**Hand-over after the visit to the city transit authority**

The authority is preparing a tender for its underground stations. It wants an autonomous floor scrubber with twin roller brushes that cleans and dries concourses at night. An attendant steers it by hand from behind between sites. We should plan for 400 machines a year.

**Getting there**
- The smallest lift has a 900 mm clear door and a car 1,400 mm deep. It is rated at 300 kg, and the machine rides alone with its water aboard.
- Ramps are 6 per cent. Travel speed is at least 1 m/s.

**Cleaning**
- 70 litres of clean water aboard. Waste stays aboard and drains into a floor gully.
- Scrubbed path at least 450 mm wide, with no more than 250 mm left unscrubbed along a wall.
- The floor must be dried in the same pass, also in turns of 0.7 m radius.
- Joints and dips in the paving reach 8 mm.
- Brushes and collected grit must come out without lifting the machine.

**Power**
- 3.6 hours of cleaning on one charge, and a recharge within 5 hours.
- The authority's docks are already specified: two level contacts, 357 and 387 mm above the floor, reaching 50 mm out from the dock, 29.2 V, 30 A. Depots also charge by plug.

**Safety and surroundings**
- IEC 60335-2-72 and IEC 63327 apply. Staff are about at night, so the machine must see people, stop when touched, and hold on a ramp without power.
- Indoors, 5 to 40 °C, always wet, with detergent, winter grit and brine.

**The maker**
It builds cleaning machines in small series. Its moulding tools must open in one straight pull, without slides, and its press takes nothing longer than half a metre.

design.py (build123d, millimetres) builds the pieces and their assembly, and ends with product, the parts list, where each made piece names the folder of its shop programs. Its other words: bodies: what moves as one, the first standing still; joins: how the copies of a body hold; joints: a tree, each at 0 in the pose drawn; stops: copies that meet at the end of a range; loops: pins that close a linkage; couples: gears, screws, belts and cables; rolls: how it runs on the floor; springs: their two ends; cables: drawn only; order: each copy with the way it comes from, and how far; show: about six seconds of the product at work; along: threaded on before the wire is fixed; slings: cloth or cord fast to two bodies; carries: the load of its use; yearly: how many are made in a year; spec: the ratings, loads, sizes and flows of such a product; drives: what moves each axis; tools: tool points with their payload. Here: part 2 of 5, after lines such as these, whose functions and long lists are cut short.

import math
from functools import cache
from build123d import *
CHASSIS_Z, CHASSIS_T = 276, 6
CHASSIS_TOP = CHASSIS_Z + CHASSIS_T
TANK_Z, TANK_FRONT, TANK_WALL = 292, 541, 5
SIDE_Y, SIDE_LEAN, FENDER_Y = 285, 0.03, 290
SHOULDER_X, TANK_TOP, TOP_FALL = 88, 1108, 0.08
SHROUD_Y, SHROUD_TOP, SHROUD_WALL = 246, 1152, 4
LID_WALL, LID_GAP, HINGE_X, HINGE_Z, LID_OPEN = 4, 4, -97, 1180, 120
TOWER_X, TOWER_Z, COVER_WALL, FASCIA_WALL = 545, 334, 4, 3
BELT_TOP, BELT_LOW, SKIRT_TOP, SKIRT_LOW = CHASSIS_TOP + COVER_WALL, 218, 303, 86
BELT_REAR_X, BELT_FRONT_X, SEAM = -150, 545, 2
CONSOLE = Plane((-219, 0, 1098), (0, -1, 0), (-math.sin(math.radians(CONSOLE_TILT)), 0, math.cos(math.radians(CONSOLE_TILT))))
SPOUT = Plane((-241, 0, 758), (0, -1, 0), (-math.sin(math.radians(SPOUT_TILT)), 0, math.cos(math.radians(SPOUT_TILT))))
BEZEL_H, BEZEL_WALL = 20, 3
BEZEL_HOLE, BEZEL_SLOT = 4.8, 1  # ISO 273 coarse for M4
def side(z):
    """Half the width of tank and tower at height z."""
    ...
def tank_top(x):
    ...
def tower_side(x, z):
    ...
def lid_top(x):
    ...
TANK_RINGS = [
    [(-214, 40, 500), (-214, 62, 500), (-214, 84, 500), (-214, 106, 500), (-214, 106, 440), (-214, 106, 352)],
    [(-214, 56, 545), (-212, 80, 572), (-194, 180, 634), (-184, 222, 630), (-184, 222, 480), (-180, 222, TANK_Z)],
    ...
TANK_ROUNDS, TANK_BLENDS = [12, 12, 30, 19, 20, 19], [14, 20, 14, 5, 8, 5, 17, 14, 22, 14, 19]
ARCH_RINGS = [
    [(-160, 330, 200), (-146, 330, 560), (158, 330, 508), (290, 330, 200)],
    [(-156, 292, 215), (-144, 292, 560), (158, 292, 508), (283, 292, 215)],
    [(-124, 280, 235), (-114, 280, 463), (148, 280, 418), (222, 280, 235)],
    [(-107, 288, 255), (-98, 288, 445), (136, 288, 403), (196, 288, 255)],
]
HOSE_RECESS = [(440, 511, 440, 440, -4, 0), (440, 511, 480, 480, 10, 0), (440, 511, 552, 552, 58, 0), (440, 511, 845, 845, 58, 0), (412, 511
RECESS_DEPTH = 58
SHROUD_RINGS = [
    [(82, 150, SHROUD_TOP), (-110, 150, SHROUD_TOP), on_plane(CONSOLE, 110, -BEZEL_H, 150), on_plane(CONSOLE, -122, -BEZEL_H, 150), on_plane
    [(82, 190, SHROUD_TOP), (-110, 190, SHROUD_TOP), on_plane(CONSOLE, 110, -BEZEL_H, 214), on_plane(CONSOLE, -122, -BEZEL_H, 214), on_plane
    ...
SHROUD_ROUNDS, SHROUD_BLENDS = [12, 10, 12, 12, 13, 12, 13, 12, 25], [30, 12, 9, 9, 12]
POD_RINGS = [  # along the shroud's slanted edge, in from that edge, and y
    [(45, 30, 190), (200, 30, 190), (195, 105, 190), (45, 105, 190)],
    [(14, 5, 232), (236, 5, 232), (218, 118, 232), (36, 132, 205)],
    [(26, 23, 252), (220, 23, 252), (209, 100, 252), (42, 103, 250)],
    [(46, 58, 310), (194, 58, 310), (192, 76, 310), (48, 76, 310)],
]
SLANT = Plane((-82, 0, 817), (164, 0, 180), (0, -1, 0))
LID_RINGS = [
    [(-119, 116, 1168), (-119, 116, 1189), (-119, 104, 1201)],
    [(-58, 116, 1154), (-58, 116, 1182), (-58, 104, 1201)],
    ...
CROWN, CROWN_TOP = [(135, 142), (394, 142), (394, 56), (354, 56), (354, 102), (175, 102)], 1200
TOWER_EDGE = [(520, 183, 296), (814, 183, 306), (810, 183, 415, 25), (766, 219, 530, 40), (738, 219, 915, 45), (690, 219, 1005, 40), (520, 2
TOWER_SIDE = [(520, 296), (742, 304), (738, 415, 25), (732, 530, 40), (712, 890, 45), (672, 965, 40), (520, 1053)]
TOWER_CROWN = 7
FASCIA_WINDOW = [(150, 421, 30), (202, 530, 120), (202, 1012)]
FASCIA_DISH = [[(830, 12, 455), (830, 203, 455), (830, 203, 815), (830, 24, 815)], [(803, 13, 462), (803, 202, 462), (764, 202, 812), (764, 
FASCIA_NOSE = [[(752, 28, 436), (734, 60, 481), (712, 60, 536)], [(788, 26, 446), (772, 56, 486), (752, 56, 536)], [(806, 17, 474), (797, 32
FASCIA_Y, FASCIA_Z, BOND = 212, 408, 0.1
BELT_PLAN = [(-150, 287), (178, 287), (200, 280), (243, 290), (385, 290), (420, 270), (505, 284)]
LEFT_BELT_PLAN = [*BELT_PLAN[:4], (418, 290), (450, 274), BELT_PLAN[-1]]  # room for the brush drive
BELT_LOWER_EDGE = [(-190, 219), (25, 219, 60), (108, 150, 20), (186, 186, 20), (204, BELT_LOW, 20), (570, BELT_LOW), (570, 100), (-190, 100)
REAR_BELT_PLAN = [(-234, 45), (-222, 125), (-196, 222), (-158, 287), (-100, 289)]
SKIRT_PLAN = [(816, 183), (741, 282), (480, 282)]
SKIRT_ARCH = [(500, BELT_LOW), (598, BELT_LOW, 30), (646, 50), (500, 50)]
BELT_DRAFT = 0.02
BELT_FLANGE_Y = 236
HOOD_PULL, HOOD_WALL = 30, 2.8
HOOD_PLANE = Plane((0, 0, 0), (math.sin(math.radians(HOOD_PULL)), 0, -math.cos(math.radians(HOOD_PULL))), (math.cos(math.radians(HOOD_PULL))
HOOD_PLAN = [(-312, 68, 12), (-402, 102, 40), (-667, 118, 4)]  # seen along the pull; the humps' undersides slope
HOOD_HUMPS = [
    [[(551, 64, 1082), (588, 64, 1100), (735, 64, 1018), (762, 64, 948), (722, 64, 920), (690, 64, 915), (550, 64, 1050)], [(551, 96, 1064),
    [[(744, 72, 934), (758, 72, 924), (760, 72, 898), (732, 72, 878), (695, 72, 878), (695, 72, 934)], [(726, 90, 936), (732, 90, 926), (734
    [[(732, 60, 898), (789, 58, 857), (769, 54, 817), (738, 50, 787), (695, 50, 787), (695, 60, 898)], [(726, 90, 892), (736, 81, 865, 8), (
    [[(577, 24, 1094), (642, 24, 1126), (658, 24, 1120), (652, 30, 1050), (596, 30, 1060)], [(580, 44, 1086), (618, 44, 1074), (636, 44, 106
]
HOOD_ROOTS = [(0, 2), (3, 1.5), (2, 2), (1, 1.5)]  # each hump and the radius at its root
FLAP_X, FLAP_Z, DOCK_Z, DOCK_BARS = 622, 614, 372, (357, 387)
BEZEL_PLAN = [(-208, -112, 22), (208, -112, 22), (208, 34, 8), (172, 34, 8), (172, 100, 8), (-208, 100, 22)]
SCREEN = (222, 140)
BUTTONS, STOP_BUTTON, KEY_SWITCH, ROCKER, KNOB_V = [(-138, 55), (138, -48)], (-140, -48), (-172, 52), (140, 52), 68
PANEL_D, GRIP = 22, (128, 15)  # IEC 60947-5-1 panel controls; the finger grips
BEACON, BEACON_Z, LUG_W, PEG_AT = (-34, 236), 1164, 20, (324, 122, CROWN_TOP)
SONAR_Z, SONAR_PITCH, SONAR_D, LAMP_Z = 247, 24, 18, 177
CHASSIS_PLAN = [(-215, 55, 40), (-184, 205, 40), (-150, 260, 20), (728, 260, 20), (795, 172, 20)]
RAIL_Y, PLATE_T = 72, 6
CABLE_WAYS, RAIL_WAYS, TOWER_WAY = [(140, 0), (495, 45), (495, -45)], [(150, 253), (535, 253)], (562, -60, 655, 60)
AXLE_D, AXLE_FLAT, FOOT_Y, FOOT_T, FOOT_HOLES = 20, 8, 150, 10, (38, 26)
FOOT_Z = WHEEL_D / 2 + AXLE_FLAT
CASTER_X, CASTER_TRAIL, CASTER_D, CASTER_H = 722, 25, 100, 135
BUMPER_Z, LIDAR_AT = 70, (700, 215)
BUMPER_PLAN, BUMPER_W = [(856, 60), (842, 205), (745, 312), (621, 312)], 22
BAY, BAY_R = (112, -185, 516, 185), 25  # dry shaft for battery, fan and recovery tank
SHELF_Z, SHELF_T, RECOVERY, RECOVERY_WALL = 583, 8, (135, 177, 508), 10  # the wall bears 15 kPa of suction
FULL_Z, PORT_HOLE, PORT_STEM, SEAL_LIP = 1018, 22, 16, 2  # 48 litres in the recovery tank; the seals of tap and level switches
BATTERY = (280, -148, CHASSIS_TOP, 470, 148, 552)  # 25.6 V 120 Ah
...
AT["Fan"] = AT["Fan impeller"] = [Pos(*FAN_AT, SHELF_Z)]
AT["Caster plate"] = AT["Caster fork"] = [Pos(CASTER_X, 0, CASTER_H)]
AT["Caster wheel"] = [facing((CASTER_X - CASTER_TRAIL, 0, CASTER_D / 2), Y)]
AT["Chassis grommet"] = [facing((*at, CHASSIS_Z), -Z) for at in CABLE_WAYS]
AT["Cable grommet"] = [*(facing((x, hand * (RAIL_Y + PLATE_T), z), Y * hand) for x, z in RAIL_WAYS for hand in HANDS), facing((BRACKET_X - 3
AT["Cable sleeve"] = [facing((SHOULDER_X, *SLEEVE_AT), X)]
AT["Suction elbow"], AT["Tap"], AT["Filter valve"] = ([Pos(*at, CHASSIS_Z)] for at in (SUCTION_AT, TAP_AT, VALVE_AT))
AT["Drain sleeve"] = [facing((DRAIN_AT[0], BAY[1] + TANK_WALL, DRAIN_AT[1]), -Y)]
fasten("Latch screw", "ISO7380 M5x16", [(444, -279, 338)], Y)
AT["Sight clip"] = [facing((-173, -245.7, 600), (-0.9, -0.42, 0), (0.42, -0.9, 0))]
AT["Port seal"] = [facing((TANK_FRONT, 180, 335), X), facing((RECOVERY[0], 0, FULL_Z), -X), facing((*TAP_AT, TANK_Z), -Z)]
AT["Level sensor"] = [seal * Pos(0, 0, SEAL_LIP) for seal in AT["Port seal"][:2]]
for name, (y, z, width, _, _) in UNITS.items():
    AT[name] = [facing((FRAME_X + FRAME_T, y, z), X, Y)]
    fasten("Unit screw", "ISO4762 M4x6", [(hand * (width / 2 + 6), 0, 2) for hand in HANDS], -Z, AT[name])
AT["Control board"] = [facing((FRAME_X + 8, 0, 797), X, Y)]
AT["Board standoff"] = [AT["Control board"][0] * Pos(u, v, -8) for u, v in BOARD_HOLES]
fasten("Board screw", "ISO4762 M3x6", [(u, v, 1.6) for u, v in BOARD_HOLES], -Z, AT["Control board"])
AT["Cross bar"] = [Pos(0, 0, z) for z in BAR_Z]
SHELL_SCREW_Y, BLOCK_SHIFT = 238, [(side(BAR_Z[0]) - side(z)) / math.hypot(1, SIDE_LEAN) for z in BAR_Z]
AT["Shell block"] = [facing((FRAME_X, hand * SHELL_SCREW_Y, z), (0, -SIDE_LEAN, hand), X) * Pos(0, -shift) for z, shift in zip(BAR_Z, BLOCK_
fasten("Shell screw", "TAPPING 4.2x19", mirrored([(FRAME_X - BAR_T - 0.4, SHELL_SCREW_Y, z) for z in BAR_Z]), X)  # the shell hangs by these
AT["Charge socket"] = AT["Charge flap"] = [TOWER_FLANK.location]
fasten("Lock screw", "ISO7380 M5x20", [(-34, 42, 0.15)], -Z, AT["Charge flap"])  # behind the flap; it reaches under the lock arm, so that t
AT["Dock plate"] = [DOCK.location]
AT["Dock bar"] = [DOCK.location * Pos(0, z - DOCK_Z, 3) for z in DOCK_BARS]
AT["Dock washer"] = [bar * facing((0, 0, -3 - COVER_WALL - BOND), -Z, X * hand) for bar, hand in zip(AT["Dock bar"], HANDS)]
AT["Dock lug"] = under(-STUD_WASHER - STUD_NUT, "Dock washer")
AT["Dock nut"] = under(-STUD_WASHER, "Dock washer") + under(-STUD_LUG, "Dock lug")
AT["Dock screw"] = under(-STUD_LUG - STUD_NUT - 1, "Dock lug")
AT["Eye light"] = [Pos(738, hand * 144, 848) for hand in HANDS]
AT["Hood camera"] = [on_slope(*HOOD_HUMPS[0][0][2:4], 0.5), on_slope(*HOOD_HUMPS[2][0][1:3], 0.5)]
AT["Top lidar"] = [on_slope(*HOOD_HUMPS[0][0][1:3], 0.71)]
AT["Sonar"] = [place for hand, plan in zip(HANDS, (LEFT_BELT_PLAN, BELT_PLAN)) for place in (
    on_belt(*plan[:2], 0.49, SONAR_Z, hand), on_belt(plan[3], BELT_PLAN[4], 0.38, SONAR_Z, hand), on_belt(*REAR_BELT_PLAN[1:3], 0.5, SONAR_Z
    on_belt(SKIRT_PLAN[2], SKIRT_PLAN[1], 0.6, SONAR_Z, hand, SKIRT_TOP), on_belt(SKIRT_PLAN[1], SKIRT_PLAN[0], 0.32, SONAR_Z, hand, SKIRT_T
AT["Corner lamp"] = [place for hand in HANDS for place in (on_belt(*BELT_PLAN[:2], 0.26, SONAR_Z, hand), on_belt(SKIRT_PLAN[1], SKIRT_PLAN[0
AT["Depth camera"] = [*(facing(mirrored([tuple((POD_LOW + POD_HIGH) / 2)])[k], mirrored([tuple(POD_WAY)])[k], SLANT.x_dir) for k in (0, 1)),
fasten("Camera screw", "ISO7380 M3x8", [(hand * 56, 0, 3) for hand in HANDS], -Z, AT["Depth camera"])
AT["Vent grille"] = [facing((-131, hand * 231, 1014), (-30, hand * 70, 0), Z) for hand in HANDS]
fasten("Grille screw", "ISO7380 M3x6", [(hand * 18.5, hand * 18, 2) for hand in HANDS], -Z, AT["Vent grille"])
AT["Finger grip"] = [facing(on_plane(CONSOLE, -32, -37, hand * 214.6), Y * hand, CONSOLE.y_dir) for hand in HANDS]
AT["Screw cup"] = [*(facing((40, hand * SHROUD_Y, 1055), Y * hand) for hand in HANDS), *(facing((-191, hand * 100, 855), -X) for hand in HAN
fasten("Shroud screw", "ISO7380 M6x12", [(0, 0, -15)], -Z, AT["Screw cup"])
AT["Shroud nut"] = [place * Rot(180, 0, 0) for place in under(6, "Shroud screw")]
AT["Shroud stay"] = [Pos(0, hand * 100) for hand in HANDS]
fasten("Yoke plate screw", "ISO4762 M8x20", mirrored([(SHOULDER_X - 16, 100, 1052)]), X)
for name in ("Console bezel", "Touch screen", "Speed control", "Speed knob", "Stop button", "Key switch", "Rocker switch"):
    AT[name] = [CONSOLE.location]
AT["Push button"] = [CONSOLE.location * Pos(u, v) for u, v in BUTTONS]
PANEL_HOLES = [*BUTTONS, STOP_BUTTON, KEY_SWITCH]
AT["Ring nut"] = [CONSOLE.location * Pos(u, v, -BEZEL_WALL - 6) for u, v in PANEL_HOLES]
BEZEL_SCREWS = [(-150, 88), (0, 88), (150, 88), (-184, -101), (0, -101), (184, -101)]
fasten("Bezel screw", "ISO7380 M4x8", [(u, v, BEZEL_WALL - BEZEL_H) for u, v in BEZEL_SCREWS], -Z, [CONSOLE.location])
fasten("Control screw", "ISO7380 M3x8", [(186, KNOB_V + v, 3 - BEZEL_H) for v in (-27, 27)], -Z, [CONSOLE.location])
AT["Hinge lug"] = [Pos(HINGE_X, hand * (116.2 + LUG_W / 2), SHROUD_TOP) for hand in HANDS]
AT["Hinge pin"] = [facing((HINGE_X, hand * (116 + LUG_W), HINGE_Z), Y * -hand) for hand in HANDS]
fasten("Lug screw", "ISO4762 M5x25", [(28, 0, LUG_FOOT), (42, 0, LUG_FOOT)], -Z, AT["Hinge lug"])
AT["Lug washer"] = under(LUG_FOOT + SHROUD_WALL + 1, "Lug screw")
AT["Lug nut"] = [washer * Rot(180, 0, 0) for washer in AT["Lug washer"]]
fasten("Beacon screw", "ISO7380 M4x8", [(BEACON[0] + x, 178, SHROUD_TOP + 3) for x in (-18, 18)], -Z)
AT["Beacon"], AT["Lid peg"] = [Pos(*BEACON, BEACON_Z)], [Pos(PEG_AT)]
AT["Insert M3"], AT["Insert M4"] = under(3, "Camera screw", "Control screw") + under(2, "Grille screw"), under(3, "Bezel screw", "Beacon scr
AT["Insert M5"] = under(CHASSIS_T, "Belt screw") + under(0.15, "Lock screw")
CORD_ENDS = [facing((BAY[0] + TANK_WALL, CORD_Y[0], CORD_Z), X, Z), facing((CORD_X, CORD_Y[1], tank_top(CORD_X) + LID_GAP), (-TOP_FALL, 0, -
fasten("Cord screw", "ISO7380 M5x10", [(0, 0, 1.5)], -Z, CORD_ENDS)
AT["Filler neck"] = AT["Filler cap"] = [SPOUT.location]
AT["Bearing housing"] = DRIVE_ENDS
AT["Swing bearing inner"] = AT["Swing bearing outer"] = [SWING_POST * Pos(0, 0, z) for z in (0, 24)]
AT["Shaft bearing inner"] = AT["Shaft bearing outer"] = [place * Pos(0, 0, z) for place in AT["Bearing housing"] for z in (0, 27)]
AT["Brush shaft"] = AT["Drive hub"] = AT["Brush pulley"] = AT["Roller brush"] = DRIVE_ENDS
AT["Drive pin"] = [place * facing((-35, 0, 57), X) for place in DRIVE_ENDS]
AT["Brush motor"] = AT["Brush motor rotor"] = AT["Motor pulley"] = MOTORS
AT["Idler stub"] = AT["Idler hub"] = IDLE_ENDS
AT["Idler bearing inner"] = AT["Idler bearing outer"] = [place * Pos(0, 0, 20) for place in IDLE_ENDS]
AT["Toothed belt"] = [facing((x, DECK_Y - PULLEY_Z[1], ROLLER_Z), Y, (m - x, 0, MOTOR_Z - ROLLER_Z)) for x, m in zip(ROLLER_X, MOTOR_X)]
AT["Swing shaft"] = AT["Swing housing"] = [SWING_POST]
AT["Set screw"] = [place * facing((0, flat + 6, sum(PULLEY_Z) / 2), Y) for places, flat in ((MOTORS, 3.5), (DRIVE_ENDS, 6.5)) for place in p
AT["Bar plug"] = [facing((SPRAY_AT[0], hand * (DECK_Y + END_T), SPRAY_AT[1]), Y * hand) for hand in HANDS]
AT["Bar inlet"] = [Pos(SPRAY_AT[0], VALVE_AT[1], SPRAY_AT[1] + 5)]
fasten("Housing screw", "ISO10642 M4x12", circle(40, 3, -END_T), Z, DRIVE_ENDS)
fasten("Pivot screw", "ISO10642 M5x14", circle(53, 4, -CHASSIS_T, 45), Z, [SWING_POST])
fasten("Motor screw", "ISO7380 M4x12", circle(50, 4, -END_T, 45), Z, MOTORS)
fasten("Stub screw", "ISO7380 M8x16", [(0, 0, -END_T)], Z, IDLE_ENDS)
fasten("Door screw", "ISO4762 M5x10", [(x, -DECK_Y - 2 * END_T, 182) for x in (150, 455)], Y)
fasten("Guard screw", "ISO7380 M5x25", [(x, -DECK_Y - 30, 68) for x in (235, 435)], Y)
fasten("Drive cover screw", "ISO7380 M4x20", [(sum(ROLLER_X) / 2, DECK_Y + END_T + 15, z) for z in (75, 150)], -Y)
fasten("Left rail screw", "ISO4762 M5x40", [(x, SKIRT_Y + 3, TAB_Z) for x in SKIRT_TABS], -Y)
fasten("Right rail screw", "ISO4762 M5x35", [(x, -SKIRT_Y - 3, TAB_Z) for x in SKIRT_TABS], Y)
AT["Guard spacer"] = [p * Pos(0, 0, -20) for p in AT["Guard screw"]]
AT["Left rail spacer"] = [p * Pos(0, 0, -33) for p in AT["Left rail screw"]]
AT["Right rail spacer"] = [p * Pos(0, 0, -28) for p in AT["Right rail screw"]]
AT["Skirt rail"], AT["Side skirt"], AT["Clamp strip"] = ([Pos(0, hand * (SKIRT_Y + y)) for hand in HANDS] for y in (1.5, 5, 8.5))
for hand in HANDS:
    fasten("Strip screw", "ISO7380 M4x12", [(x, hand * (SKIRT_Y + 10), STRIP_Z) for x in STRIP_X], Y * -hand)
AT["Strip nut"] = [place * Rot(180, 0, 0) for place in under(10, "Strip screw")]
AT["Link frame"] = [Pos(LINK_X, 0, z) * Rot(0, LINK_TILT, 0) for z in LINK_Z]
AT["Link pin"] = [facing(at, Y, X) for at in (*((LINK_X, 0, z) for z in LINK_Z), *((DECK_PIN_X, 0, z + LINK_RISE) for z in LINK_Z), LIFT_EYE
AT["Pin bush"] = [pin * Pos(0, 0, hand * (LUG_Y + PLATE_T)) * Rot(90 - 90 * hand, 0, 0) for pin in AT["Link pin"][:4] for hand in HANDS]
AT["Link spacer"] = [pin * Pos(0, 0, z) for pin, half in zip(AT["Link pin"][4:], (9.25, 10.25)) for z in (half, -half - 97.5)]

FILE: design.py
AT["Deck actuator"] = AT["Deck actuator rod"] = [facing(LIFT_TOP, Vector(LIFT_EYE) - Vector(LIFT_TOP), -Y)]

# squeegee
HORN_RAISED = (RAISED * Pos(HORN_EYE)).position
for name in ("Squeegee arm", "Carrier plate", "Squeegee beam", "Blade retainer", "Front blade", "Rear blade", "Hose clamp"):
    AT[name] = [RAISED]
AT["Arm boss"] = [RAISED * facing(ARM_HINGE, Y)]
AT["Pin bush"] += [AT["Arm boss"][0] * Pos(0, 0, hand * (YOKE_Y - 6.5)) * Rot(90 - 90 * hand, 0, 0) for hand in HANDS]
AT["Arm horn"] = [RAISED * Pos(0, hand * 12) for hand in HANDS]
AT["Hose spigot"] = [RAISED * Pos(PORT_X, 0, BEAM_TOP - BEAM_ROOF)]
AT["Yoke pin"] = [facing(at, Y, X) for at in (ARM_HINGE, YOKE_EYE)]
AT["Yoke spacer"] = [AT["Yoke pin"][1] * Pos(0, 0, z) for z in (9.25, -38.75)]
AT["Horn pin"] = [facing(HORN_RAISED, Y, X)]
AT["Squeegee actuator"] = AT["Squeegee actuator rod"] = [facing(YOKE_EYE, HORN_RAISED - Vector(YOKE_EYE), Y)]
PIN_GRIP = {"Link pin": FRAME_Y + 0.2, "Yoke pin": YOKE_Y + 0.2, "Horn pin": 14.7}
AT["Pin clip"] = [pin * Pos(0, 0, hand * (grip + 0.625) - 0.6) * Rot(0, 0, 90) for name, grip in PIN_GRIP.items() for pin in AT[name] for hand in HANDS]
fasten("Yoke screw", "ISO4762 M10x20", [(SWING_X, 0, YOKE_TOP - YOKE_T)], Z)
AT["Spring lug"] = [Pos(SPRING_X[1], 0, SPRING_Z), Pos(SPRING_X[0], 0, SPRING_Z) * Rot(0, 180, 0)]
AT["Centring spring"] = [facing((SPRING_X[0], 0, SPRING_Z), X)]
AT["Star knob"] = [RAISED * Pos(x, y, BEAM_TOP + 5) for x, y in mirrored([KNOB_AT])]
RETAINER_SCREWS = mirrored([(-262, 75), (-250, 175), (-227, 270)])
fasten("Blade screw", "TAPPING 4.2x19", [(-BEAM_FRONT[1], 0, BLADE_SCREW_Z)], -X, [RAISED * Pos(BEAM_FRONT[0], 0, 0) * Rot(0, 0, angle) for angle in BLADE_SCREW_ANGLES])
fasten("Retainer screw", "ISO10642 M6x25", [(x, y, BEAM_TOP) for x, y in RETAINER_SCREWS], -Z, [RAISED])
BRACKET_SEAT = Vector(BEAM_REAR[0] - math.sqrt(BEAM_REAR[1] ** 2 - 240 ** 2), 240, 0)
BRACKET_WAY = (BRACKET_SEAT - X * BEAM_REAR[0]).cross(Z).normalized()
AT["Wheel bracket"] = [RAISED * Pos(0, 0, SUPPORT_AT[2]) * Rot(turn, 0, 0) for turn in (0, 180)]
fasten("Bracket screw", "ISO7380 M5x10", [BRACKET_SEAT + BRACKET_WAY * s + Z.cross(BRACKET_WAY) * 5 for s in (-6, 9)], BRACKET_WAY.cross(Z), AT["Wheel bracket"])
AT["Yoke cheek"] = [Pos(0, hand * (YOKE_Y - 2.5)) for hand in HANDS]
fasten("Clamp screw", "ISO4762 M5x10", [(HOSE_CLAMP[0], HOSE_CLAMP[1] + 29, BEAM_TOP + 10)], -Z, [RAISED])
GUIDES = [RAISED * Pos(x, y, BEAM_TOP) for x, y in mirrored([GUIDE_AT])]
SMALL_WHEELS = [*(RAISED * facing((SUPPORT_AT[0], hand * SUPPORT_AT[1], SUPPORT_AT[2]), Y * -hand) for hand in HANDS), Pos(*CORNER_ROLLER, 102)]
AT["Guide roller"], AT["Support wheel"], AT["Wheel sleeve"] = GUIDES, SMALL_WHEELS, GUIDES + SMALL_WHEELS
AT["Wheel washer"] = [place * Pos(0, 0, 21) for place in AT["Wheel sleeve"]]
AT["Guide stud"], AT["Dome nut"] = ([place * Pos(0, 0, z) for place in GUIDES] for z in (31.5, 22.6))
fasten("Wheel screw", "ISO4762 M8x35", [(0, 0, 22.6)], -Z, SMALL_WHEELS)
AT["Wheel nut"] = [place * Pos(0, 0, -t - 6.8) for place, t in zip(SMALL_WHEELS, (5, 5, PLATE_T))]


# ---------------------------------------------------------------- tanks
@cache
def tank_body(wall=0):
    def recess_ring(x0, x1, z0, z1, depth, flare):
        height = lambda x: z0 + (z1 - z0) * (x - x0) / (x1 - x0)
        sunk, left, right, slope = max(depth, 10), x0 - flare, x1 + flare, 4 if depth > 10 else 22
        corners = [(left - 24, -50), (left - 24, -6), (left, 2), (left + slope, sunk + flare), (right - slope, sunk + flare), (right, 2), (right + 24, -6), (right + 24, -50)]
        return [(x, inward + depth - sunk - side(height(x)), height(x)) for x, inward in corners]
    with BuildPart() as tank:
        add(soft_loft([both_halves(r) for r in TANK_RINGS], TANK_ROUNDS + TANK_ROUNDS[::-1], TANK_BLENDS, wall))
        for rings in (ARCH_RINGS, [flipped(r) for r in ARCH_RINGS]):
            add(soft_loft(rings, [8, 48, 55, 8], [3, 1, 3, 3], -wall), mode=Mode.SUBTRACT)
        add(soft_loft([recess_ring(*row) for row in HOSE_RECESS], [2, 2, 14, 10, 10, 14, 2, 2], [2, 12, 22, 15, 15, 14, 2, 2], -wall), mode=Mode.SUBTRACT)
    return tank.part


def recess_floor(z):
    return RECESS_DEPTH - side(z)


BAY_OPENING = rect(BAY[0] - 0.2, BAY[1] - 0.2, BAY[2] + 0.2, BAY[3] + 0.2, BAY_R + 0.2)
BAY_ROOF = [(BAY[0] - 20, tank_top(BAY[0] - 20) + 1), (462, tank_top(462) + 1), (TANK_FRONT, 1039)]
TANK_WINDOWS = [(Plane.XY, BAY_OPENING, 1020, 1130), (Plane((0, 0, 0), X, -Z), BAY_OPENING, -TANK_Z - 20, -TANK_Z + 10), (SPOUT, slot(0, 0, 112, 112), -9, 1)]
SIGHT_ENDS = [(-139, -228, 786), (-168, -250, 322)]
CLIP_AT = (473, recess_floor(945), 945)
CLIP_PLANE = Plane(CLIP_AT, X, (0, SIDE_LEAN, 1))
fasten("Clip screw", "ISO7380 M5x12", [(0, 0, 4)], -Z, [facing(CLIP_AT, -CLIP_PLANE.y_dir), AT["Sight clip"][0]])
AT["Wall insert"] = under(8, "Latch screw") + under(4, "Clip screw") + CORD_ENDS  # closed at the back, so that no screw reaches the water


def bored(places, d, depth):
    """Holes through a wall for what stands at these places."""
    return [hole(p.origin + p.z_dir, -p.z_dir, d, depth + 1) for p in map(Plane, places)]


TANK_HOLES = [
    *bored(AT["Wall insert"][:3], 12, 13), *bored(AT["Port seal"][::2], PORT_HOLE, 8), hole((SHOULDER_X, *SLEEVE_AT), X, 24, 8), hole((DRAIN_AT[0], recess_floor(DRAIN_AT[1]) - 2, DRAIN_AT[1]), Y, 40, 10),
    *(hole(Vector(at) - X * 14, X, 20, 36) for at in SIGHT_ENDS), *(hole(p.position, Plane(p).z_dir, 22, 8) for p in AT["Tank insert"])]


def make_solution_tank():
    with BuildPart() as tank:
        add(tank_body())
        add(tank_body(TANK_WALL), mode=Mode.SUBTRACT)
        rout(TANK_WINDOWS)
        drill(TANK_HOLES)
    return tank.part


@cache
def liner_body(wall=0):
    """The liner as moulded, before both ends are cut off."""
    with BuildPart() as liner:
        pad_z(rect(BAY[0] + wall, BAY[1] + wall, BAY[2] - wall, BAY[3] - wall, BAY_R - wall), TANK_Z - 18 + wall, TANK_TOP + 16 - wall)
        fillet(liner.faces().sort_by(Axis.Z)[0].edges() + liner.faces().sort_by(Axis.Z)[-1].edges(), 12 - wall)
    return liner.part


LINER_HOLES = [hole((BAY[0], *SLEEVE_AT), X, 24, 8), hole((DRAIN_AT[0], BAY[1], DRAIN_AT[1]), Y, 40, 8), hole((BAY[0], CORD_Y[0], CORD_Z), X, 12, 8)]


def make_bay_liner():
    with BuildPart() as liner:
        pad_z(rect(*BAY, BAY_R), TANK_Z - 1, 1200)
        pad_z(rect(BAY[0] + TANK_WALL, BAY[1] + TANK_WALL, BAY[2] - TANK_WALL, BAY[3] - TANK_WALL, BAY_R - TANK_WALL), 0, 1200, Mode.SUBTRACT)
        pad_y([*BAY_ROOF, (TANK_FRONT, 1300), (BAY_ROOF[0][0], 1300)], -200, 200, Mode.SUBTRACT)
        drill(LINER_HOLES)
    return liner.part


@cache
def recovery_body(wall=0):
    x0, y, x1 = RECOVERY
    section = [(x0, SHELF_Z + SHELF_T), (x1, SHELF_Z + SHELF_T), (x1, 1052), (458, tank_top(458)), (x0, tank_top(x0))]
    return soft_loft([[(x, hand * y, z) for x, z in section] for hand in (-1, 1)], [18, 18, 15, 12, 18], 18, wall)


RIM = Plane((SHOULDER_X, 0, TANK_TOP), (1, 0, -TOP_FALL), (TOP_FALL, 0, 1))
RECOVERY_MOUTH = rect(70, -146, 342, 146, 14)
RECOVERY_WINDOWS = [(RIM, RECOVERY_MOUTH, -16, 5)]
RECOVERY_HOLES = [*(hole((*at, SHELF_Z + SHELF_T), Z, 48, RECOVERY_WALL + 3) for at in (FAN_AT, SUCTION_AT)), hole((DRAIN_AT[0], -RECOVERY[1], DRAIN_AT[1]), Y, 30, RECOVERY_WALL + 3), *bored(AT["Port seal"][1:2], PORT_HOLE, RECOVERY_WALL + 3)]


def make_recovery_tank():
    with BuildPart() as tank:
        add(recovery_body())
        add(recovery_body(RECOVERY_WALL), mode=Mode.SUBTRACT)
        rout(RECOVERY_WINDOWS)
        drill(RECOVERY_HOLES)
    return tank.part


def make_lid_gasket():
    """A push-in seal, 6 high when free; drawn as lid and suction squeeze it."""
    with BuildPart() as gasket:
        pad(rect(62, -158, 356, 158, 22), RIM, 0, LID_GAP)
        pad(RECOVERY_MOUTH, RIM, -8, 0)
        pad(rect(73, -143, 339, 143, 11), RIM, -9, 6, Mode.SUBTRACT)
    return gasket.part


NECK_PROFILE = broken([(46, -26), (55.9, -26), (55.9, 0), (62, 0), (62, 3), (55, 3), (53, -8), (46, -8)])


def make_filler_neck():
    return turned(NECK_PROFILE)


CAP_RIM, CAP_FLOOR, CAP_GRIP = 1, -19, rect(-41, -13, 41, 13, 5)


def make_filler_cap():
    with BuildPart() as cap:
        spin([(0, CAP_FLOOR - 3), (43.2, CAP_FLOOR - 3), (43.5, -31), (45, -31), (46.4, -27.5), (46.4, -26.6), (45.6, -26), (45.9, -8), (52.5, -8), (54, CAP_RIM), (54, 2), (51, 2), (50, -5), (43.4, -5, 2), (42.6, CAP_FLOOR, 2), (0, CAP_FLOOR)])
        grip = tapered(CAP_GRIP, Plane.XY, CAP_FLOOR, 7, 3)
        add(grip.fillet(3, grip.faces().sort_by(Axis.Z)[-1].edges()))
        add(tapered(smaller(CAP_GRIP, 2.6), Plane.XY, CAP_FLOOR - 3, 4, 3), mode=Mode.SUBTRACT)
        boss((0, 0, 0), Z, 2, 8, Mode.SUBTRACT)  # vent
    return cap.part


CLIP_HOLES = [hole(CLIP_AT, -CLIP_PLANE.y_dir, 5.5, 4, "drill")]


def make_hose_clip():
    jaws = [(-42, 0), (24, 0), (30, 6), (30, 54, 3), (19, 54, 2), (21, 4, 3), (-21, 4, 3), (-19, 54, 2), (-42, 54, 3)]
    return plate([(u, -v, *r) for u, v, *r in jaws], CLIP_PLANE, -12.5, 12.5, CLIP_HOLES)


LATCH_HOOD = [(392, BELT_TOP + 1, 3), (498, BELT_TOP + 1, 3), (472, 356, 8), (458, 366, 8), (384, 384, 6), (372, 350, 8)]
LATCH_BACK, LATCH_FRONT, WELD_GAP = 258, 286, 0.2
LATCH_SILL, SILL_LEAN = 277, 4  # under the tank its cheeks fall away, so that the mould's halves shut at an angle


def latch_seat():
    """The tank's flank, and the wedge under its floor."""
    run = LATCH_SILL - LATCH_BACK + 2
    top = TANK_Z - 0.3
    wedge = [(-LATCH_SILL, top), (run - LATCH_SILL, top - run * math.tan(math.radians(SILL_LEAN))), (run - LATCH_SILL, TANK_Z + 10), (-LATCH_SILL, TANK_Z + 10)]
    return [tank_body().moved(Pos(0, -WELD_GAP, 0)), prism(wedge, Plane.YZ, 340, 530)]


def make_latch_hood():
    with BuildPart() as hood:
        add(tapered(LATCH_HOOD, Plane.XZ, LATCH_BACK, LATCH_FRONT, 0.6))
        add(tapered(smaller(LATCH_HOOD, 2.7), Plane.XZ, LATCH_BACK, LATCH_FRONT - 2.5, 0.6), mode=Mode.SUBTRACT)
        pad_y([(397, BELT_TOP + 5, 2), (490, BELT_TOP + 5, 2), (468, 350, 8), (379, 350, 8)], -290, 2.6 - LATCH_FRONT, Mode.SUBTRACT)
        for seat in latch_seat():
            add(seat, mode=Mode.SUBTRACT)
    return hood.part


# ---------------------------------------------------------------- shroud, console and lid
@cache
def shroud_body(wall=0):
    pod = [[tuple(SLANT.from_local_coords((a, b, -y))) for a, b, y in ring] for ring in POD_RINGS]
    with BuildPart() as shroud:
        add(soft_loft(both_sides(SHROUD_RINGS), SHROUD_ROUNDS, SHROUD_BLENDS[::-1] + SHROUD_BLENDS, wall))
        for rings in (pod, [flipped(r) for r in pod]):
            add(soft_loft(rings, [12, 12, 14, 14], [6, 6, 6, 8], wall))
    return shroud.part


VENT_D, VENT_U, VENT_ROOT = 32, (-37, 0, 37), 1
SHROUD_WINDOWS = [
    (Plane.YZ, rect(-230, 836, 230, 1100, 8), -75, 90), (CONSOLE, rect(-190, -76, 168, 76, 10), -BEZEL_H - 8, -BEZEL_H + 4),
    *((Plane(p), rect(-47, -14, 47, 14, 5), -8, 4) for p in AT["Depth camera"]), *((Plane(p), rect(-GRIP[0] / 2, -GRIP[1] / 2, GRIP[0] / 2, GRIP[1] / 2, 5.7), -9, 3) for p in AT["Finger grip"])]
SHROUD_HOLES = [
    *(hole(p.origin + p.x_dir * u, -p.z_dir, VENT_D, 8, "chamfer") for p in map(Plane, AT["Vent grille"]) for u in VENT_U),
    *holes("Shroud screw", 28, -15, 7), *bored(AT["Insert M3"], 4, 7), *bored(AT["Insert M4"], 5, 7),
    *holes("Lug screw", 5.5, LUG_FOOT, 7), hole((BEACON[0], 186, SHROUD_TOP), -Z, 10, 7), hole(CONSOLE.from_local_coords((186, KNOB_V, -BEZEL_H)), -CONSOLE.z_dir, 8, 7)]


def make_shroud():
    with BuildPart() as shroud:
        add(shroud_body())
        add(shroud_body(SHROUD_WALL), mode=Mode.SUBTRACT)
        rout(SHROUD_WINDOWS)
        drill(SHROUD_HOLES)
    return shroud.part


CUP_PROFILE = broken([(3.3, -18), (13.9, -18), (13.9, 0), (16.5, 0), (16.5, 2), (11, 2), (11, -15), (3.3, -15)], 0.4)


def make_screw_cup():
    return turned(CUP_PROFILE)


def make_vent_grille():
    """Three collars locate it in the shroud and run on behind its slots."""
    collars = [cone((u, 0, 0), -Z, VENT_D - 0.4, 5, 0.6) - cone((u, 0, -5), Z, VENT_D - 3.6, 5) for u in VENT_U]
    with BuildPart() as grille:
        pad_z(rect(-61, -24, 61, 24, 14), 0, 2)
        add(collars)
        fillet(edges_at(grille, Axis.Z, 0).filter_by(lambda edge: edge.is_closed), VENT_ROOT)
        for v in (-10, 0, 10):
            pad_z(slot(8, v, 80, 3), -VENT_ROOT, 2, Mode.SUBTRACT)
        add(collars)
        drill(holes("Grille screw", 3.2, 0, 2, of="Vent grille", pick=slice(2)))
    return grille.part


GRIP_RIM = rect(-GRIP[0] / 2 - 0.3, -GRIP[1] / 2 - 0.3, GRIP[0] / 2 + 0.3, GRIP[1] / 2 + 0.3, 6)


def make_finger_grip():
    with BuildPart() as grip:
        add(tapered(GRIP_RIM, Plane.XY, 0, -14, 1))
        add(tapered(smaller(GRIP_RIM, 1.8), Plane.XY, 0, -12, 1), mode=Mode.SUBTRACT)
    return grip.part


def bezel_body(wall=0):
    """The bezel's form, running on below its rim."""
    level = lambda height, drawn_in: ring_on(Plane.XY, BEZEL_PLAN, height, drawn_in)
    return soft_loft([level(-40, -0.7), level(-11, 0.3), level(0, 9)], 8, [4, 4, 4], wall)


def drafted(at, d, z0, z1, lean=0.02):
    return Solid.make_cone(d / 2, d / 2 + lean * (z1 - z0), z1 - z0, Plane((*at, z0)))


def bezel_outside():
    pads = [soft_loft([[(hand * u, v, n) for u, v, _ in rect(160 + k, -78 + k, 194 - k, 24 - k)] for n, k in ((-2, -3), (1.2, 3))], 12, 0.5) for hand in HANDS]
    wells = [drafted(at, 15, BEZEL_WALL - BEZEL_H, 5) for at in BEZEL_SCREWS]
    return bezel_body().fuse(*pads).cut(*(well.fillet(BEZEL_WALL / 2, well.edges().sort_by(Axis.Z)[:1]) for well in wells))


@cache
def bezel_room():
    """The bosses join the rim's wall fully, and are rounded into it and into the face."""
    floor = -BEZEL_H - 2
    with BuildPart() as room:
        add(bezel_body(BEZEL_WALL))
        split(bisect_by=Plane.XY.offset(floor), keep=Keep.TOP)
        add([drafted(at, 19.2, -2 * BEZEL_H, 5).rotate(Axis((*at, 0), Z), math.copysign(90, at[1])) for at in BEZEL_SCREWS], mode=Mode.SUBTRACT)
        fillet(room.edges(Select.NEW).filter_by_position(Axis.Z, floor + 0.1, 0), BEZEL_WALL / 2)
    return room.part


def bezel_openings():
    """The two middle screws set the bezel; the four far ones stand in slots, for the moulding's shrinkage."""
    rounds = [drafted(at, PANEL_D + 0.3, -6, 3) for at in PANEL_HOLES]
    screws = [prism(slot(u, v, BEZEL_HOLE + BEZEL_SLOT * (u != 0), BEZEL_HOLE), Plane.XY, -BEZEL_H - 1, -12) for u, v in BEZEL_SCREWS]
    return rounds + screws + [prism(rect(-SCREEN[0] / 2, -SCREEN[1] / 2, SCREEN[0] / 2, SCREEN[1] / 2, 3), Plane.XY, -6, 3), prism(rect(ROCKER[0] - 10, ROCKER[1] - 19, ROCKER[0] + 10, ROCKER[1] + 19, 1), Plane.XY, -6, 3)]


def make_console_bezel():
    with BuildPart() as bezel:
        add(bezel_outside())
        add(bezel_room(), mode=Mode.SUBTRACT)
        split(bisect_by=Plane.XY.offset(-BEZEL_H), keep=Keep.TOP)
        add(bezel_openings(), mode=Mode.SUBTRACT)
    return bezel.part

BRACKET_PLAN = [(BEACON[0] - 41, 164, 8), (BEACON[0] + 41, 164, 8), (BEACON[0] + 43, BEACON[1] + 43, 39), (BEACON[0] - 43, BEACON[1] + 43, 39)]
BRACKET_LOW = 1120


def under_bracket():
    """The shroud's shoulder, on which the beacon's bracket sits."""
    return prism([(120, SHROUD_TOP), (208, SHROUD_TOP), (228, 1133), (240, BRACKET_LOW), (320, BRACKET_LOW), (320, 1080), (120, 1080)], Plane.YZ, -120, 50)


def make_beacon_bracket():
    with BuildPart() as bracket:
        add(tapered(BRACKET_PLAN, Plane.XY, BRACKET_LOW, BEACON_Z))
        fillet(bracket.faces().sort_by(Axis.Z)[-1].edges(), 4)
        add(tapered(smaller(BRACKET_PLAN, 3), Plane.XY, BRACKET_LOW, BEACON_Z - 3), mode=Mode.SUBTRACT)
        add([cone((p.position.X, p.position.Y, BEACON_Z - 2), -Z, 14, 10) for p in AT["Beacon screw"]])
        fillet(edges_at(bracket, Axis.Z, BEACON_Z - 3), 1.5)
        add([cone((p.position.X, p.position.Y, BEACON_Z), -Z, 9.4, BEACON_Z - p.position.Z) for p in AT["Beacon screw"]], mode=Mode.SUBTRACT)
        fillet(edges_at(bracket, Axis.Z, AT["Beacon screw"][0].position.Z), 0.6)
        add(under_bracket(), mode=Mode.SUBTRACT)
        drill([*holes("Beacon screw", 4.5, 0, 3), hole((*BEACON, BEACON_Z), -Z, 20, 3)])
    return bracket.part


HINGE_LUG_HOLES = [hole((0, -LUG_W / 2, HINGE_Z - SHROUD_TOP), Y, 8, LUG_W, "ream"), *holes("Lug screw", 5.5, 0, LUG_FOOT, "drill", "Hinge lug", slice(2))]


def make_hinge_lug():
    top = HINGE_Z - SHROUD_TOP + 18
    return plate([(-2, 0), (50, 0), (50, LUG_FOOT, 2), (21, LUG_FOOT, 2), (17, top, 14), (-17, top, 14), (-17, 14)], Plane.XZ, -LUG_W / 2, LUG_W / 2, HINGE_LUG_HOLES)


@cache
def lid_body(wall=0):
    plan = symmetric(CROWN)
    level = lambda drawn_in, height: [(q.X, q.Y, height(q.X)) for q in inset(plan, drawn_in)]
    crown = [level(-8, lambda x: lid_top(x) - 26), level(-15, lambda x: lid_top(x) - 8), level(-2, lambda x: lid_top(x) + 3), level(3, lambda x: CROWN_TOP)]
    with BuildPart() as lid:
        add(soft_loft([both_halves(r) for r in LID_RINGS], [14, 8, 9, 9, 8, 14], [13, 10, 10, 14, 14, 40, 26, 14], wall))
        add(soft_loft(crown, [24, 16, 15, 15, 14, 14, 14, 14, 15, 15, 16, 24], [4, 4, 8, 12], wall))
    return lid.part


LID_HOLES = [*(hole((HINGE_X, hand * 117, HINGE_Z), Y * -hand, 8.3, 14) for hand in HANDS), *bored(CORD_ENDS[1:], 12, 8), *bored(AT["Lid peg"], 8, 7)]


def make_lid():
    with BuildPart() as lid:
        add(lid_body())
        add(lid_body(LID_WALL), mode=Mode.SUBTRACT)
        drill(LID_HOLES)
    return lid.part


# ---------------------------------------------------------------- tower and belt
@cache
def tower_body(wall=0):
    middle = [(p[0] + TOWER_CROWN * (p[0] > TOWER_X), 70, p[2] + TOWER_CROWN * (p[2] > 1000), *p[3:]) for p in TOWER_EDGE]
    flank = [(p[0], tower_side(*p[:2]), *p[1:]) for p in TOWER_SIDE]
    return soft_loft(both_sides([middle, TOWER_EDGE, flank]), 15, [14, 9, 60, 60, 9, 14], wall)


@cache
def fascia_body(wall=0):
    with BuildPart() as fascia:
        add(tower_body(COVER_WALL + BOND + wall))
        for rings in (FASCIA_DISH, [flipped(r) for r in FASCIA_DISH]):
            add(soft_loft(rings, 30, [2, 1, 14], -wall), mode=Mode.SUBTRACT)
        add(soft_loft([both_halves(r) for r in FASCIA_NOSE], 10, [10, 4, 6], wall))
    return fascia.part


def tray_body(plan, top, depth, rounds, wall):
    """A cover's form, open downward: its plan at the top, with draft to below its lower edge."""
    level = lambda z: [(q.X, q.Y, z) for q in inset(plan, -BELT_DRAFT * (top - z))]
    return soft_loft([level(top - depth), level(top)], rounds, [8, 7], wall)


@cache
def side_belt_body(wall=0, hand=-1):
    plan = LEFT_BELT_PLAN if hand > 0 else BELT_PLAN
    return tray_body([(x, hand * y) for x, y in ((-180, 200), (-180, plan[0][1]), *plan[1:], (560, plan[-1][1]), (560, 200))], BELT_TOP, 165, 9, wall)


@cache
def rear_belt_body(wall=0):
    return tray_body(symmetric(REAR_BELT_PLAN), BELT_TOP, 100, [40, 22, 22, 22, 10, 10, 22, 22, 22, 40], wall)


@cache
def skirt_body(wall=0):
    return tray_body(symmetric(SKIRT_PLAN), SKIRT_TOP, 250, 9, wall)


def skin(body, wall, bounds):
    """A formed skin: its form, hollowed and trimmed square."""
    add(body(0))
    add(body(wall), mode=Mode.SUBTRACT)
    add(block(*bounds), mode=Mode.INTERSECT)


def seats(places, d, spread=0):
    """Holes through a cover for what is pushed into it."""
    return [hole(p.origin + p.x_dir * u + p.z_dir, -p.z_dir, d, 8) for p in map(Plane, places) for u in {-spread / 2, spread / 2}]


TOWER_BOUNDS = (TOWER_X, -300, TOWER_Z, 900, 300, 1200)
TOWER_WINDOWS = [(Plane.YZ, FASCIA_WINDOW + [(-y, *rest) for y, *rest in FASCIA_WINDOW[::-1]], 640, 900), (Plane.XY, rect(520, -FASCIA_WINDOW[-1][0], 702, FASCIA_WINDOW[-1][0]), 950, 1130)]
TOWER_HOLES = [*seats(AT["Charge socket"], 50), *holes("Dock washer", 5.5, -2, 8), *seats(AT["Lock screw"], 6)]


def make_tower_shell():
    with BuildPart() as shell:
        skin(tower_body, COVER_WALL, TOWER_BOUNDS)
        rout(TOWER_WINDOWS)
        drill(TOWER_HOLES)
    return shell.part


FASCIA_BOUNDS = (TOWER_X + SEAM, -FASCIA_Y, FASCIA_Z, 900, FASCIA_Y, 1200)
SPINE_LIGHT, EYE_LIGHT, LIGHT_PLAY = (0, 656, 10, 226), (84, 10), 0.3  # the play leaves a glue line of 0.15 round each light bar
LIGHT_BARS = [SPINE_LIGHT, *((p.position.Y, p.position.Z, *EYE_LIGHT) for p in AT["Eye light"])]
FASCIA_WINDOWS = [(Plane.YZ, slot(y, z, width + LIGHT_PLAY, height + LIGHT_PLAY), 720, 790) for y, z, width, height in LIGHT_BARS]
FASCIA_HOLES = [hole(p.position, -Plane(p).z_dir, 40, 60) for p in (AT["Top lidar"][0], AT["Hood camera"][0])] + [hole((760, 0, 845), -X, 40, 25)]


def make_fascia():
    with BuildPart() as fascia:
        skin(fascia_body, FASCIA_WALL, FASCIA_BOUNDS)
        rout(FASCIA_WINDOWS)
        drill(FASCIA_HOLES)
    return fascia.part


def hood_humps(wall=0):
    return [soft_loft(both_sides(rings), 5, [3.5, 5, 5, 3.5], wall) for rings in HOOD_HUMPS]


HOOD_SEAT = COVER_WALL + BOND - 0.05


def hood_window(place, height, width, radius):
    """An opening along the mould's pull that lets a sensor of this section through the hood's wall."""
    face = Plane(place)
    at, slant = HOOD_PLANE.to_local_coords(face.origin - face.z_dir * HOOD_WALL / 2), math.radians(face.z_dir.get_angle(HOOD_PLANE.z_dir))
    half = (height * math.cos(slant) + HOOD_WALL * math.sin(slant)) / 2 + 1
    return tapered(rect(at.X - half, -width / 2 - 1, at.X + half, width / 2 + 1, radius), HOOD_PLANE, at.Z + 17, at.Z - 17)


def make_sensor_hood():
    with BuildPart() as hood:
        add(tower_body(HOOD_SEAT - HOOD_WALL))
        humps = hood_humps()
        for k, root in HOOD_ROOTS:
            add(humps[k])
            fillet(hood.edges(Select.NEW), root)
        add(tapered(symmetric(HOOD_PLAN), HOOD_PLANE, 1000, 1200, 1), mode=Mode.INTERSECT)
        for room in (tower_body(HOOD_SEAT), *hood_humps(HOOD_WALL)):
            add(room, mode=Mode.SUBTRACT)
        add([*(hood_window(place, 20, 84, 3) for place in AT["Hood camera"]), hood_window(AT["Top lidar"][0], 40, 40, 16), hood_window(on_slope(*HOOD_HUMPS[1][0][1:3], 0.5), 9, 9, 4.5)], mode=Mode.SUBTRACT)
    return hood.part


BLOCK_HOLES = [hole((0, shift, 0), X, 3.3, 24, "drill") for shift in BLOCK_SHIFT]


def make_shell_block():
    reach = (tower_side(FRAME_X, BAR_Z[0]) - COVER_WALL - 0.1 - SHELL_SCREW_Y) / math.hypot(1, SIDE_LEAN)
    return plate([(0, -12, 1), (24, -12, 3), (24, reach - 24 * 0.02), (0, reach)], Plane.XY, -10, 10, BLOCK_HOLES)


FLAP, FLAP_SEAT = rect(-50, -59, 50, 59, 20), 0.3


def make_charge_flap():
    with BuildPart() as flap:
        add(tapered(FLAP, Plane.XY, FLAP_SEAT, 8, 3))
        chamfer(flap.faces().sort_by(Axis.Z)[-1].edges(), 2)
        add(tapered(smaller(FLAP, 2.6), Plane.XY, FLAP_SEAT, 5.2, 3), mode=Mode.SUBTRACT)
        pad_z(rect(-15, 52, 15, 60, 2), 7, 9, Mode.SUBTRACT)
        spin([(19.2, -8), (20.9, -8), (21.1, 5.2), (18.9, 5.2)])
    return flap.part


DOCK_PLATE, DOCK_SEAT = rect(-56, -32, 56, 32, 8), 0.1


def make_dock_plate():
    with BuildPart() as dock:
        add(tapered(DOCK_PLATE, Plane.XY, DOCK_SEAT, 4.2, 5))
        for z in DOCK_BARS:
            pad_z(rect(-44.2, z - DOCK_Z - 6.2, 44.2, z - DOCK_Z + 6.2), 3, 7, Mode.SUBTRACT)
        drill(holes("Dock washer", 5.5, 0, 9, of="Dock plate"))
    return dock.part


DOCK_BAR_HOLES = [hole((0, 0, 0), Z, 5, 6, "tap")]


def make_dock_bar():
    return plate(rect(-44, -6, 44, 6), Plane.XY, 0, 6, DOCK_BAR_HOLES)


def side_belt_bounds(hand):
    return (BELT_REAR_X + SEAM, min(hand * BELT_FLANGE_Y, hand * 300), 140, BELT_FRONT_X - SEAM, max(hand * BELT_FLANGE_Y, hand * 300), 300)


def from_side(outline, hand, lean=0):
    """An opening cut from the left or right."""
    return Plane((0, 0, lean * SIDE_Y), X * -hand, (0, hand, -lean)), [(-hand * p[0], *p[1:]) for p in outline], 250, 310


def belt_insert_holes(pick):
    return [hole((p.position.X, p.position.Y, BELT_TOP), -Z, 6, 6) for p in AT["Belt screw"][pick]]


def side_belt_holes(hand):
    k = hand < 0
    return [*seats(AT["Sonar"][6 * k:6 * k + 2], SONAR_D, SONAR_PITCH), *seats([AT["Corner lamp"][2 * k]], 20), *belt_insert_holes(slice(3 * k, 3 * k + 3))]


def make_side_belt(hand):
    with BuildPart() as belt:
        skin(lambda wall: side_belt_body(wall, hand), COVER_WALL, side_belt_bounds(hand))
        rout([from_side(BELT_LOWER_EDGE, hand)])
        drill(side_belt_holes(hand))
    return belt.part


def make_left_belt():
    return make_side_belt(1)


def make_right_belt():
    return make_side_belt(-1)


REAR_BELT_HOLES = [*seats(AT["Sonar"][2::6], SONAR_D, SONAR_PITCH), *belt_insert_holes(slice(6, None))]


def make_rear_belt():
    with BuildPart() as belt:
        skin(rear_belt_body, COVER_WALL, (-300, -300, BELT_LOW, BELT_REAR_X, 300, 300))
        drill(REAR_BELT_HOLES)
    return belt.part


SKIRT_BOUNDS = (BELT_FRONT_X, -300, SKIRT_LOW, 900, 300, 320)
SKIRT_WINDOWS = [*(from_side(SKIRT_ARCH, hand, BELT_DRAFT) for hand in HANDS), (Plane.XY, rect(500, -FRAME_Y - 8, 706, FRAME_Y + 8, 10), 290, 310)]
SKIRT_HOLES = [*seats(AT["Sonar"][3:6] + AT["Sonar"][9:], SONAR_D, SONAR_PITCH), *seats(AT["Corner lamp"][1::2], 20), *holes("Skirt screw", 5.5, 0, 6), *(hole((x, y, SKIRT_TOP), -Z, 76, 6) for x, y in mirrored([LIDAR_AT]))]


def make_front_skirt():
    with BuildPart() as skirt:
        skin(skirt_body, COVER_WALL, SKIRT_BOUNDS)
        rout(SKIRT_WINDOWS)
        drill(SKIRT_HOLES)
    return skirt.part


# ---------------------------------------------------------------- chassis
def down(points, d, z, depth):
    return [hole((x, y, z), -Z, d, depth) for x, y in points]


def across(points, d, y, depth, kind="plain"):
    return [hole((x, y, z), Y, d, depth, kind) for x, z in points]


CHASSIS_HOLES = [
    *(h for name, d in (("Tank screw", 9), ("Post screw", 9), ("Hanger screw", 9), ("Valve screw", 5.5), ("Lidar screw", 4.5), ("Belt screw", 5.5)) for h in holes(name, d, 0, CHASSIS_T)),
    *holes("Strap screw", 6, 2, CHASSIS_T, "tap"), *holes("Skirt screw", 5, SKIRT_TOP - CHASSIS_TOP, CHASSIS_T, "tap"), *holes("Pivot screw", 5.5, 0, CHASSIS_T, "sink"),
    *(h for points, d in (([(SWING_X, 0)], 35), ([SUCTION_AT], PIPE_D + 0.3), ([FAN_AT], 50), ([TAP_AT], 36), (CABLE_WAYS, 30), (mirrored([LIDAR_AT]), 12)) for h in down(points, d, CHASSIS_TOP, CHASSIS_T))]


def make_chassis_plate():
    with BuildPart() as chassis:
        pad_z(symmetric(CHASSIS_PLAN), CHASSIS_Z, CHASSIS_TOP)
        pad_z(rect(*TOWER_WAY, 10), CHASSIS_Z, CHASSIS_TOP, Mode.SUBTRACT)
        drill(CHASSIS_HOLES)
    return chassis.part


def upright(outline, thickness, holes=()):
    """A plate that stands in the XZ plane."""
    return plate(outline, Plane.XZ, -thickness / 2, thickness / 2, holes)


def make_rail():
    return upright([(-3, CHASSIS_Z), (660, CHASSIS_Z), (660, 255, 6), (600, 231, 40), (110, 231, 40), (-3, 258, 6)], PLATE_T, across(RAIL_WAYS, 26, -5, 10))


LEG_HOLES = across([BUFFER_AT], 6, -PLATE_T / 2, PLATE_T, "tap")


def make_leg(foot, holes=()):
    with BuildPart() as leg:
        pad_y(rect(-50, foot, 50, CHASSIS_Z), -PLATE_T / 2, PLATE_T / 2)
        pad_y(slot(0, 210, 40, 70), -5, 5, Mode.SUBTRACT)
        if holes:
            drill(holes)
    return leg.part


def make_axle_leg():
    return make_leg(FOOT_Z + FOOT_T, LEG_HOLES)


def make_caster_leg():
    return make_leg(CASTER_H + FOOT_T)


FOOT_POINTS = [(i * FOOT_HOLES[0], j * FOOT_HOLES[1]) for i in HANDS for j in HANDS]
FOOT_PLATE_HOLES = [hole((x, y, 0), Z, 8, FOOT_T, "tap") for x, y in FOOT_POINTS]


def make_foot_plate():
    return plate(rect(-55, -45, 55, 45, 3), Plane.XY, 0, FOOT_T, FOOT_PLATE_HOLES)


HANGER_HOLES = across([(LINK_X, z) for z in LINK_Z], 14, -PLATE_T / 2, PLATE_T, "ream")


def make_link_hanger():
    return upright([(LINK_X - 22, CHASSIS_Z), (LINK_X - 22, 96, 16), (LINK_X + 22, 96, 16), (LINK_X + 22, CHASSIS_Z)], PLATE_T, HANGER_HOLES)


FRAME_HOLES = [
    *holes("Unit screw", 4, 2, FRAME_T, "tap"), *holes("Board screw", 4.2, 1.6 + 8 - FRAME_T, FRAME_T, "drill"),
    *(h for y in (-FRAME_Y, FRAME_Y - FRAME_T) for h in across([LIFT_TOP[::2]], PIN_D, y, FRAME_T, "ream"))]


def make_tower_frame():
    with BuildPart() as frame:
        pad_z(folded([(700, FRAME_Y), (FRAME_X, FRAME_Y), (FRAME_X, -FRAME_Y), (700, -FRAME_Y)], FRAME_T, FRAME_T), CHASSIS_TOP, 980)
        pad_y([(700, 450), (620, 980), (710, 980), (710, 450)], -120, 120, Mode.SUBTRACT)
        pad_x(slot(0, 966, 70, 14), FRAME_X, FRAME_X + FRAME_T, Mode.SUBTRACT)
        drill(FRAME_HOLES)
    return frame.part


def make_cross_bar():
    """The shell's screws drop into the notches at its ends."""
    y, seat = SHELL_SCREW_Y, -2.1
    half = [(y + 12, -20, 4), (y + 12, 6, 2), (y + 4, 6), (y + 2.6, 3), (y + 2.6, seat, 2), (y - 2.6, seat, 2), (y - 2.6, 3), (y - 4, 6), (y - 12, 6, 4), (y - 40, 20, 20)]
    return plate(half + [(-u, *rest) for u, *rest in half[::-1]], Plane.YZ, FRAME_X - BAR_T, FRAME_X)

def make_lock_arm():
    x, _, z = AT["Lock screw"][0].position
    return plate([(x - 20, -FRAME_Y), (x - 8, -262, 4), (x + 8, -262, 4), (x + 20, -FRAME_Y)], Plane.XY, round(z) + 3, round(z) + 3 + PLATE_T)


CAP_SIZE, CAP_LOW, CAP_TOP = (100, 72), -30, -0.3
CAP_HOLES = [hole((x, y, CAP_TOP), -Z, 9, CAP_TOP - CAP_LOW, "drill") for x, y in FOOT_POINTS]


def make_axle_cap():
    """Clamps the axle's flat against the foot plate."""
    with BuildPart() as cap:
        pad_z(rect(-CAP_SIZE[0] / 2, -CAP_SIZE[1] / 2, CAP_SIZE[0] / 2, CAP_SIZE[1] / 2), CAP_LOW, CAP_TOP)
        pad_y(slot(0, AXLE_D / 2 - AXLE_FLAT, AXLE_D, 2 * AXLE_D), -40, 40, Mode.SUBTRACT)
        drill(CAP_HOLES)
    return cap.part


POST_D, SHELF_POST, BUMPER_POST = 16, SHELF_Z - CHASSIS_TOP, CHASSIS_Z - BUMPER_Z - 5


def post_holes(length):
    return [hole((0, 0, 0), Z, 8, 20, "tap"), hole((0, 0, length), -Z, 8, 20, "tap")]


def make_shelf_post():
    return turned(rect(0, 0, POST_D / 2, SHELF_POST), post_holes(SHELF_POST), True)


def make_bumper_post():
    return turned(rect(0, 0, POST_D / 2, BUMPER_POST), post_holes(BUMPER_POST), True)


SHELF_HOLES = [*holes("Shelf screw", 9, 0, SHELF_T, "sink"), *holes("Fan screw", 4.5, 0, SHELF_T, "sink"), *(hole((*at, SHELF_Z), Z, PIPE_D + play, SHELF_T) for at, play in ((FAN_AT, 0.3), (SUCTION_AT, 2)))]


def make_shelf():
    return plate(rect(130, -176, 506, 176, 22), Plane.XY, SHELF_Z, SHELF_Z + SHELF_T, SHELF_HOLES)


def make_battery_strap():
    top = BATTERY[5] - CHASSIS_TOP - 3
    with BuildPart() as strap:
        pad_y(folded([(-36, top), (0, top), (0, 0), (22, 0)], 2, 2), -20, 20)
        drill(holes("Strap screw", 6.6, 0, 2, of="Battery strap", pick=slice(2)))
    return strap.part


def bumper_band(offset, width):
    """A band that follows the bumper's outer line, from offset inside it."""
    path = flipped(BUMPER_PLAN)[::-1] + BUMPER_PLAN
    return folded([p[:2] for p in folded(path, offset, 0)[len(path):]][::-1] if offset else path, width, 80 - offset - width)


def make_bumper_bar():
    outer = bumper_band(BUMPER_W, 1)[:2 * len(BUMPER_PLAN)]
    return plate(outer + symmetric([(621, 222, 6), (705, 215, 30), (748, 120, 20), (810, 66, 20)]), Plane.XY, BUMPER_Z, BUMPER_Z + 5, holes("Bumper screw", 9, 0, 5))


BRACKET_HOLES = [*holes("Shroud screw", 8.7, 3, 3, "drill", pick=slice(2)), *holes("Yoke plate screw", 9, 3, 3), hole((BRACKET_X, *SLEEVE_AT), -X, 26, 3)]


def make_shroud_bracket():
    with BuildPart() as bracket:
        pad_z(folded([(20, -228), (BRACKET_X, -228), (BRACKET_X, 228), (20, 228)], 3, 3), 1030, 1076)
        drill(BRACKET_HOLES)
    return bracket.part


STAY_HOLES = [*holes("Shroud screw", 8.7, 3, 3, "drill", "Shroud stay", slice(2, 3)), *holes("Yoke plate screw", 9, 0, 3, of="Shroud stay", pick=slice(1))]


def make_shroud_stay():
    front, rear = BRACKET_X - 3, -173
    with BuildPart() as stay:
        pad_z(folded([(front, -14), (front, 26), (rear, 26), (rear, -14)], 3, 3), 840, 1068)
        pad_y([(rear, 840), (rear + 25, 840), (front - 12, 1036), (front, 1036), (front, 1068), (front - 25, 1068), (rear + 12, 870), (rear, 870)], -20, 30, Mode.INTERSECT)
        drill(STAY_HOLES)
    return stay.part


# Tubes sawn to length: outside, bore, from, to
TUBES = {
    "Skirt spacer": (12, 6, 0, SKIRT_TOP - COVER_WALL - CHASSIS_TOP), "Guard spacer": (12, 6, 0, 18), "Left rail spacer": (14, 6, 0, 30), "Right rail spacer": (14, 6, 0, 25),
    "Link spacer": (16, 13, 0, 97.5), "Yoke spacer": (16, 13, 0, 29.5), "Arm boss": (24, 14, 6.5 - YOKE_Y, YOKE_Y - 6.5), "Cable sleeve": (24, 20, 0, BAY[0] + TANK_WALL - SHOULDER_X),
    "Suction pipe": (PIPE_D, 36, 0, 790), "Air pipe": (PIPE_D, 36, 0, AIR_TOP - SHELF_Z), "Drain sleeve": (40, 34, 0, 38)}


def make_tube(name):
    return ring(*TUBES[name])


# ---------------------------------------------------------------- hub wheels
SEAT_15, SEAT_20 = 7.505, 10.005  # radii of k5 bearing seats
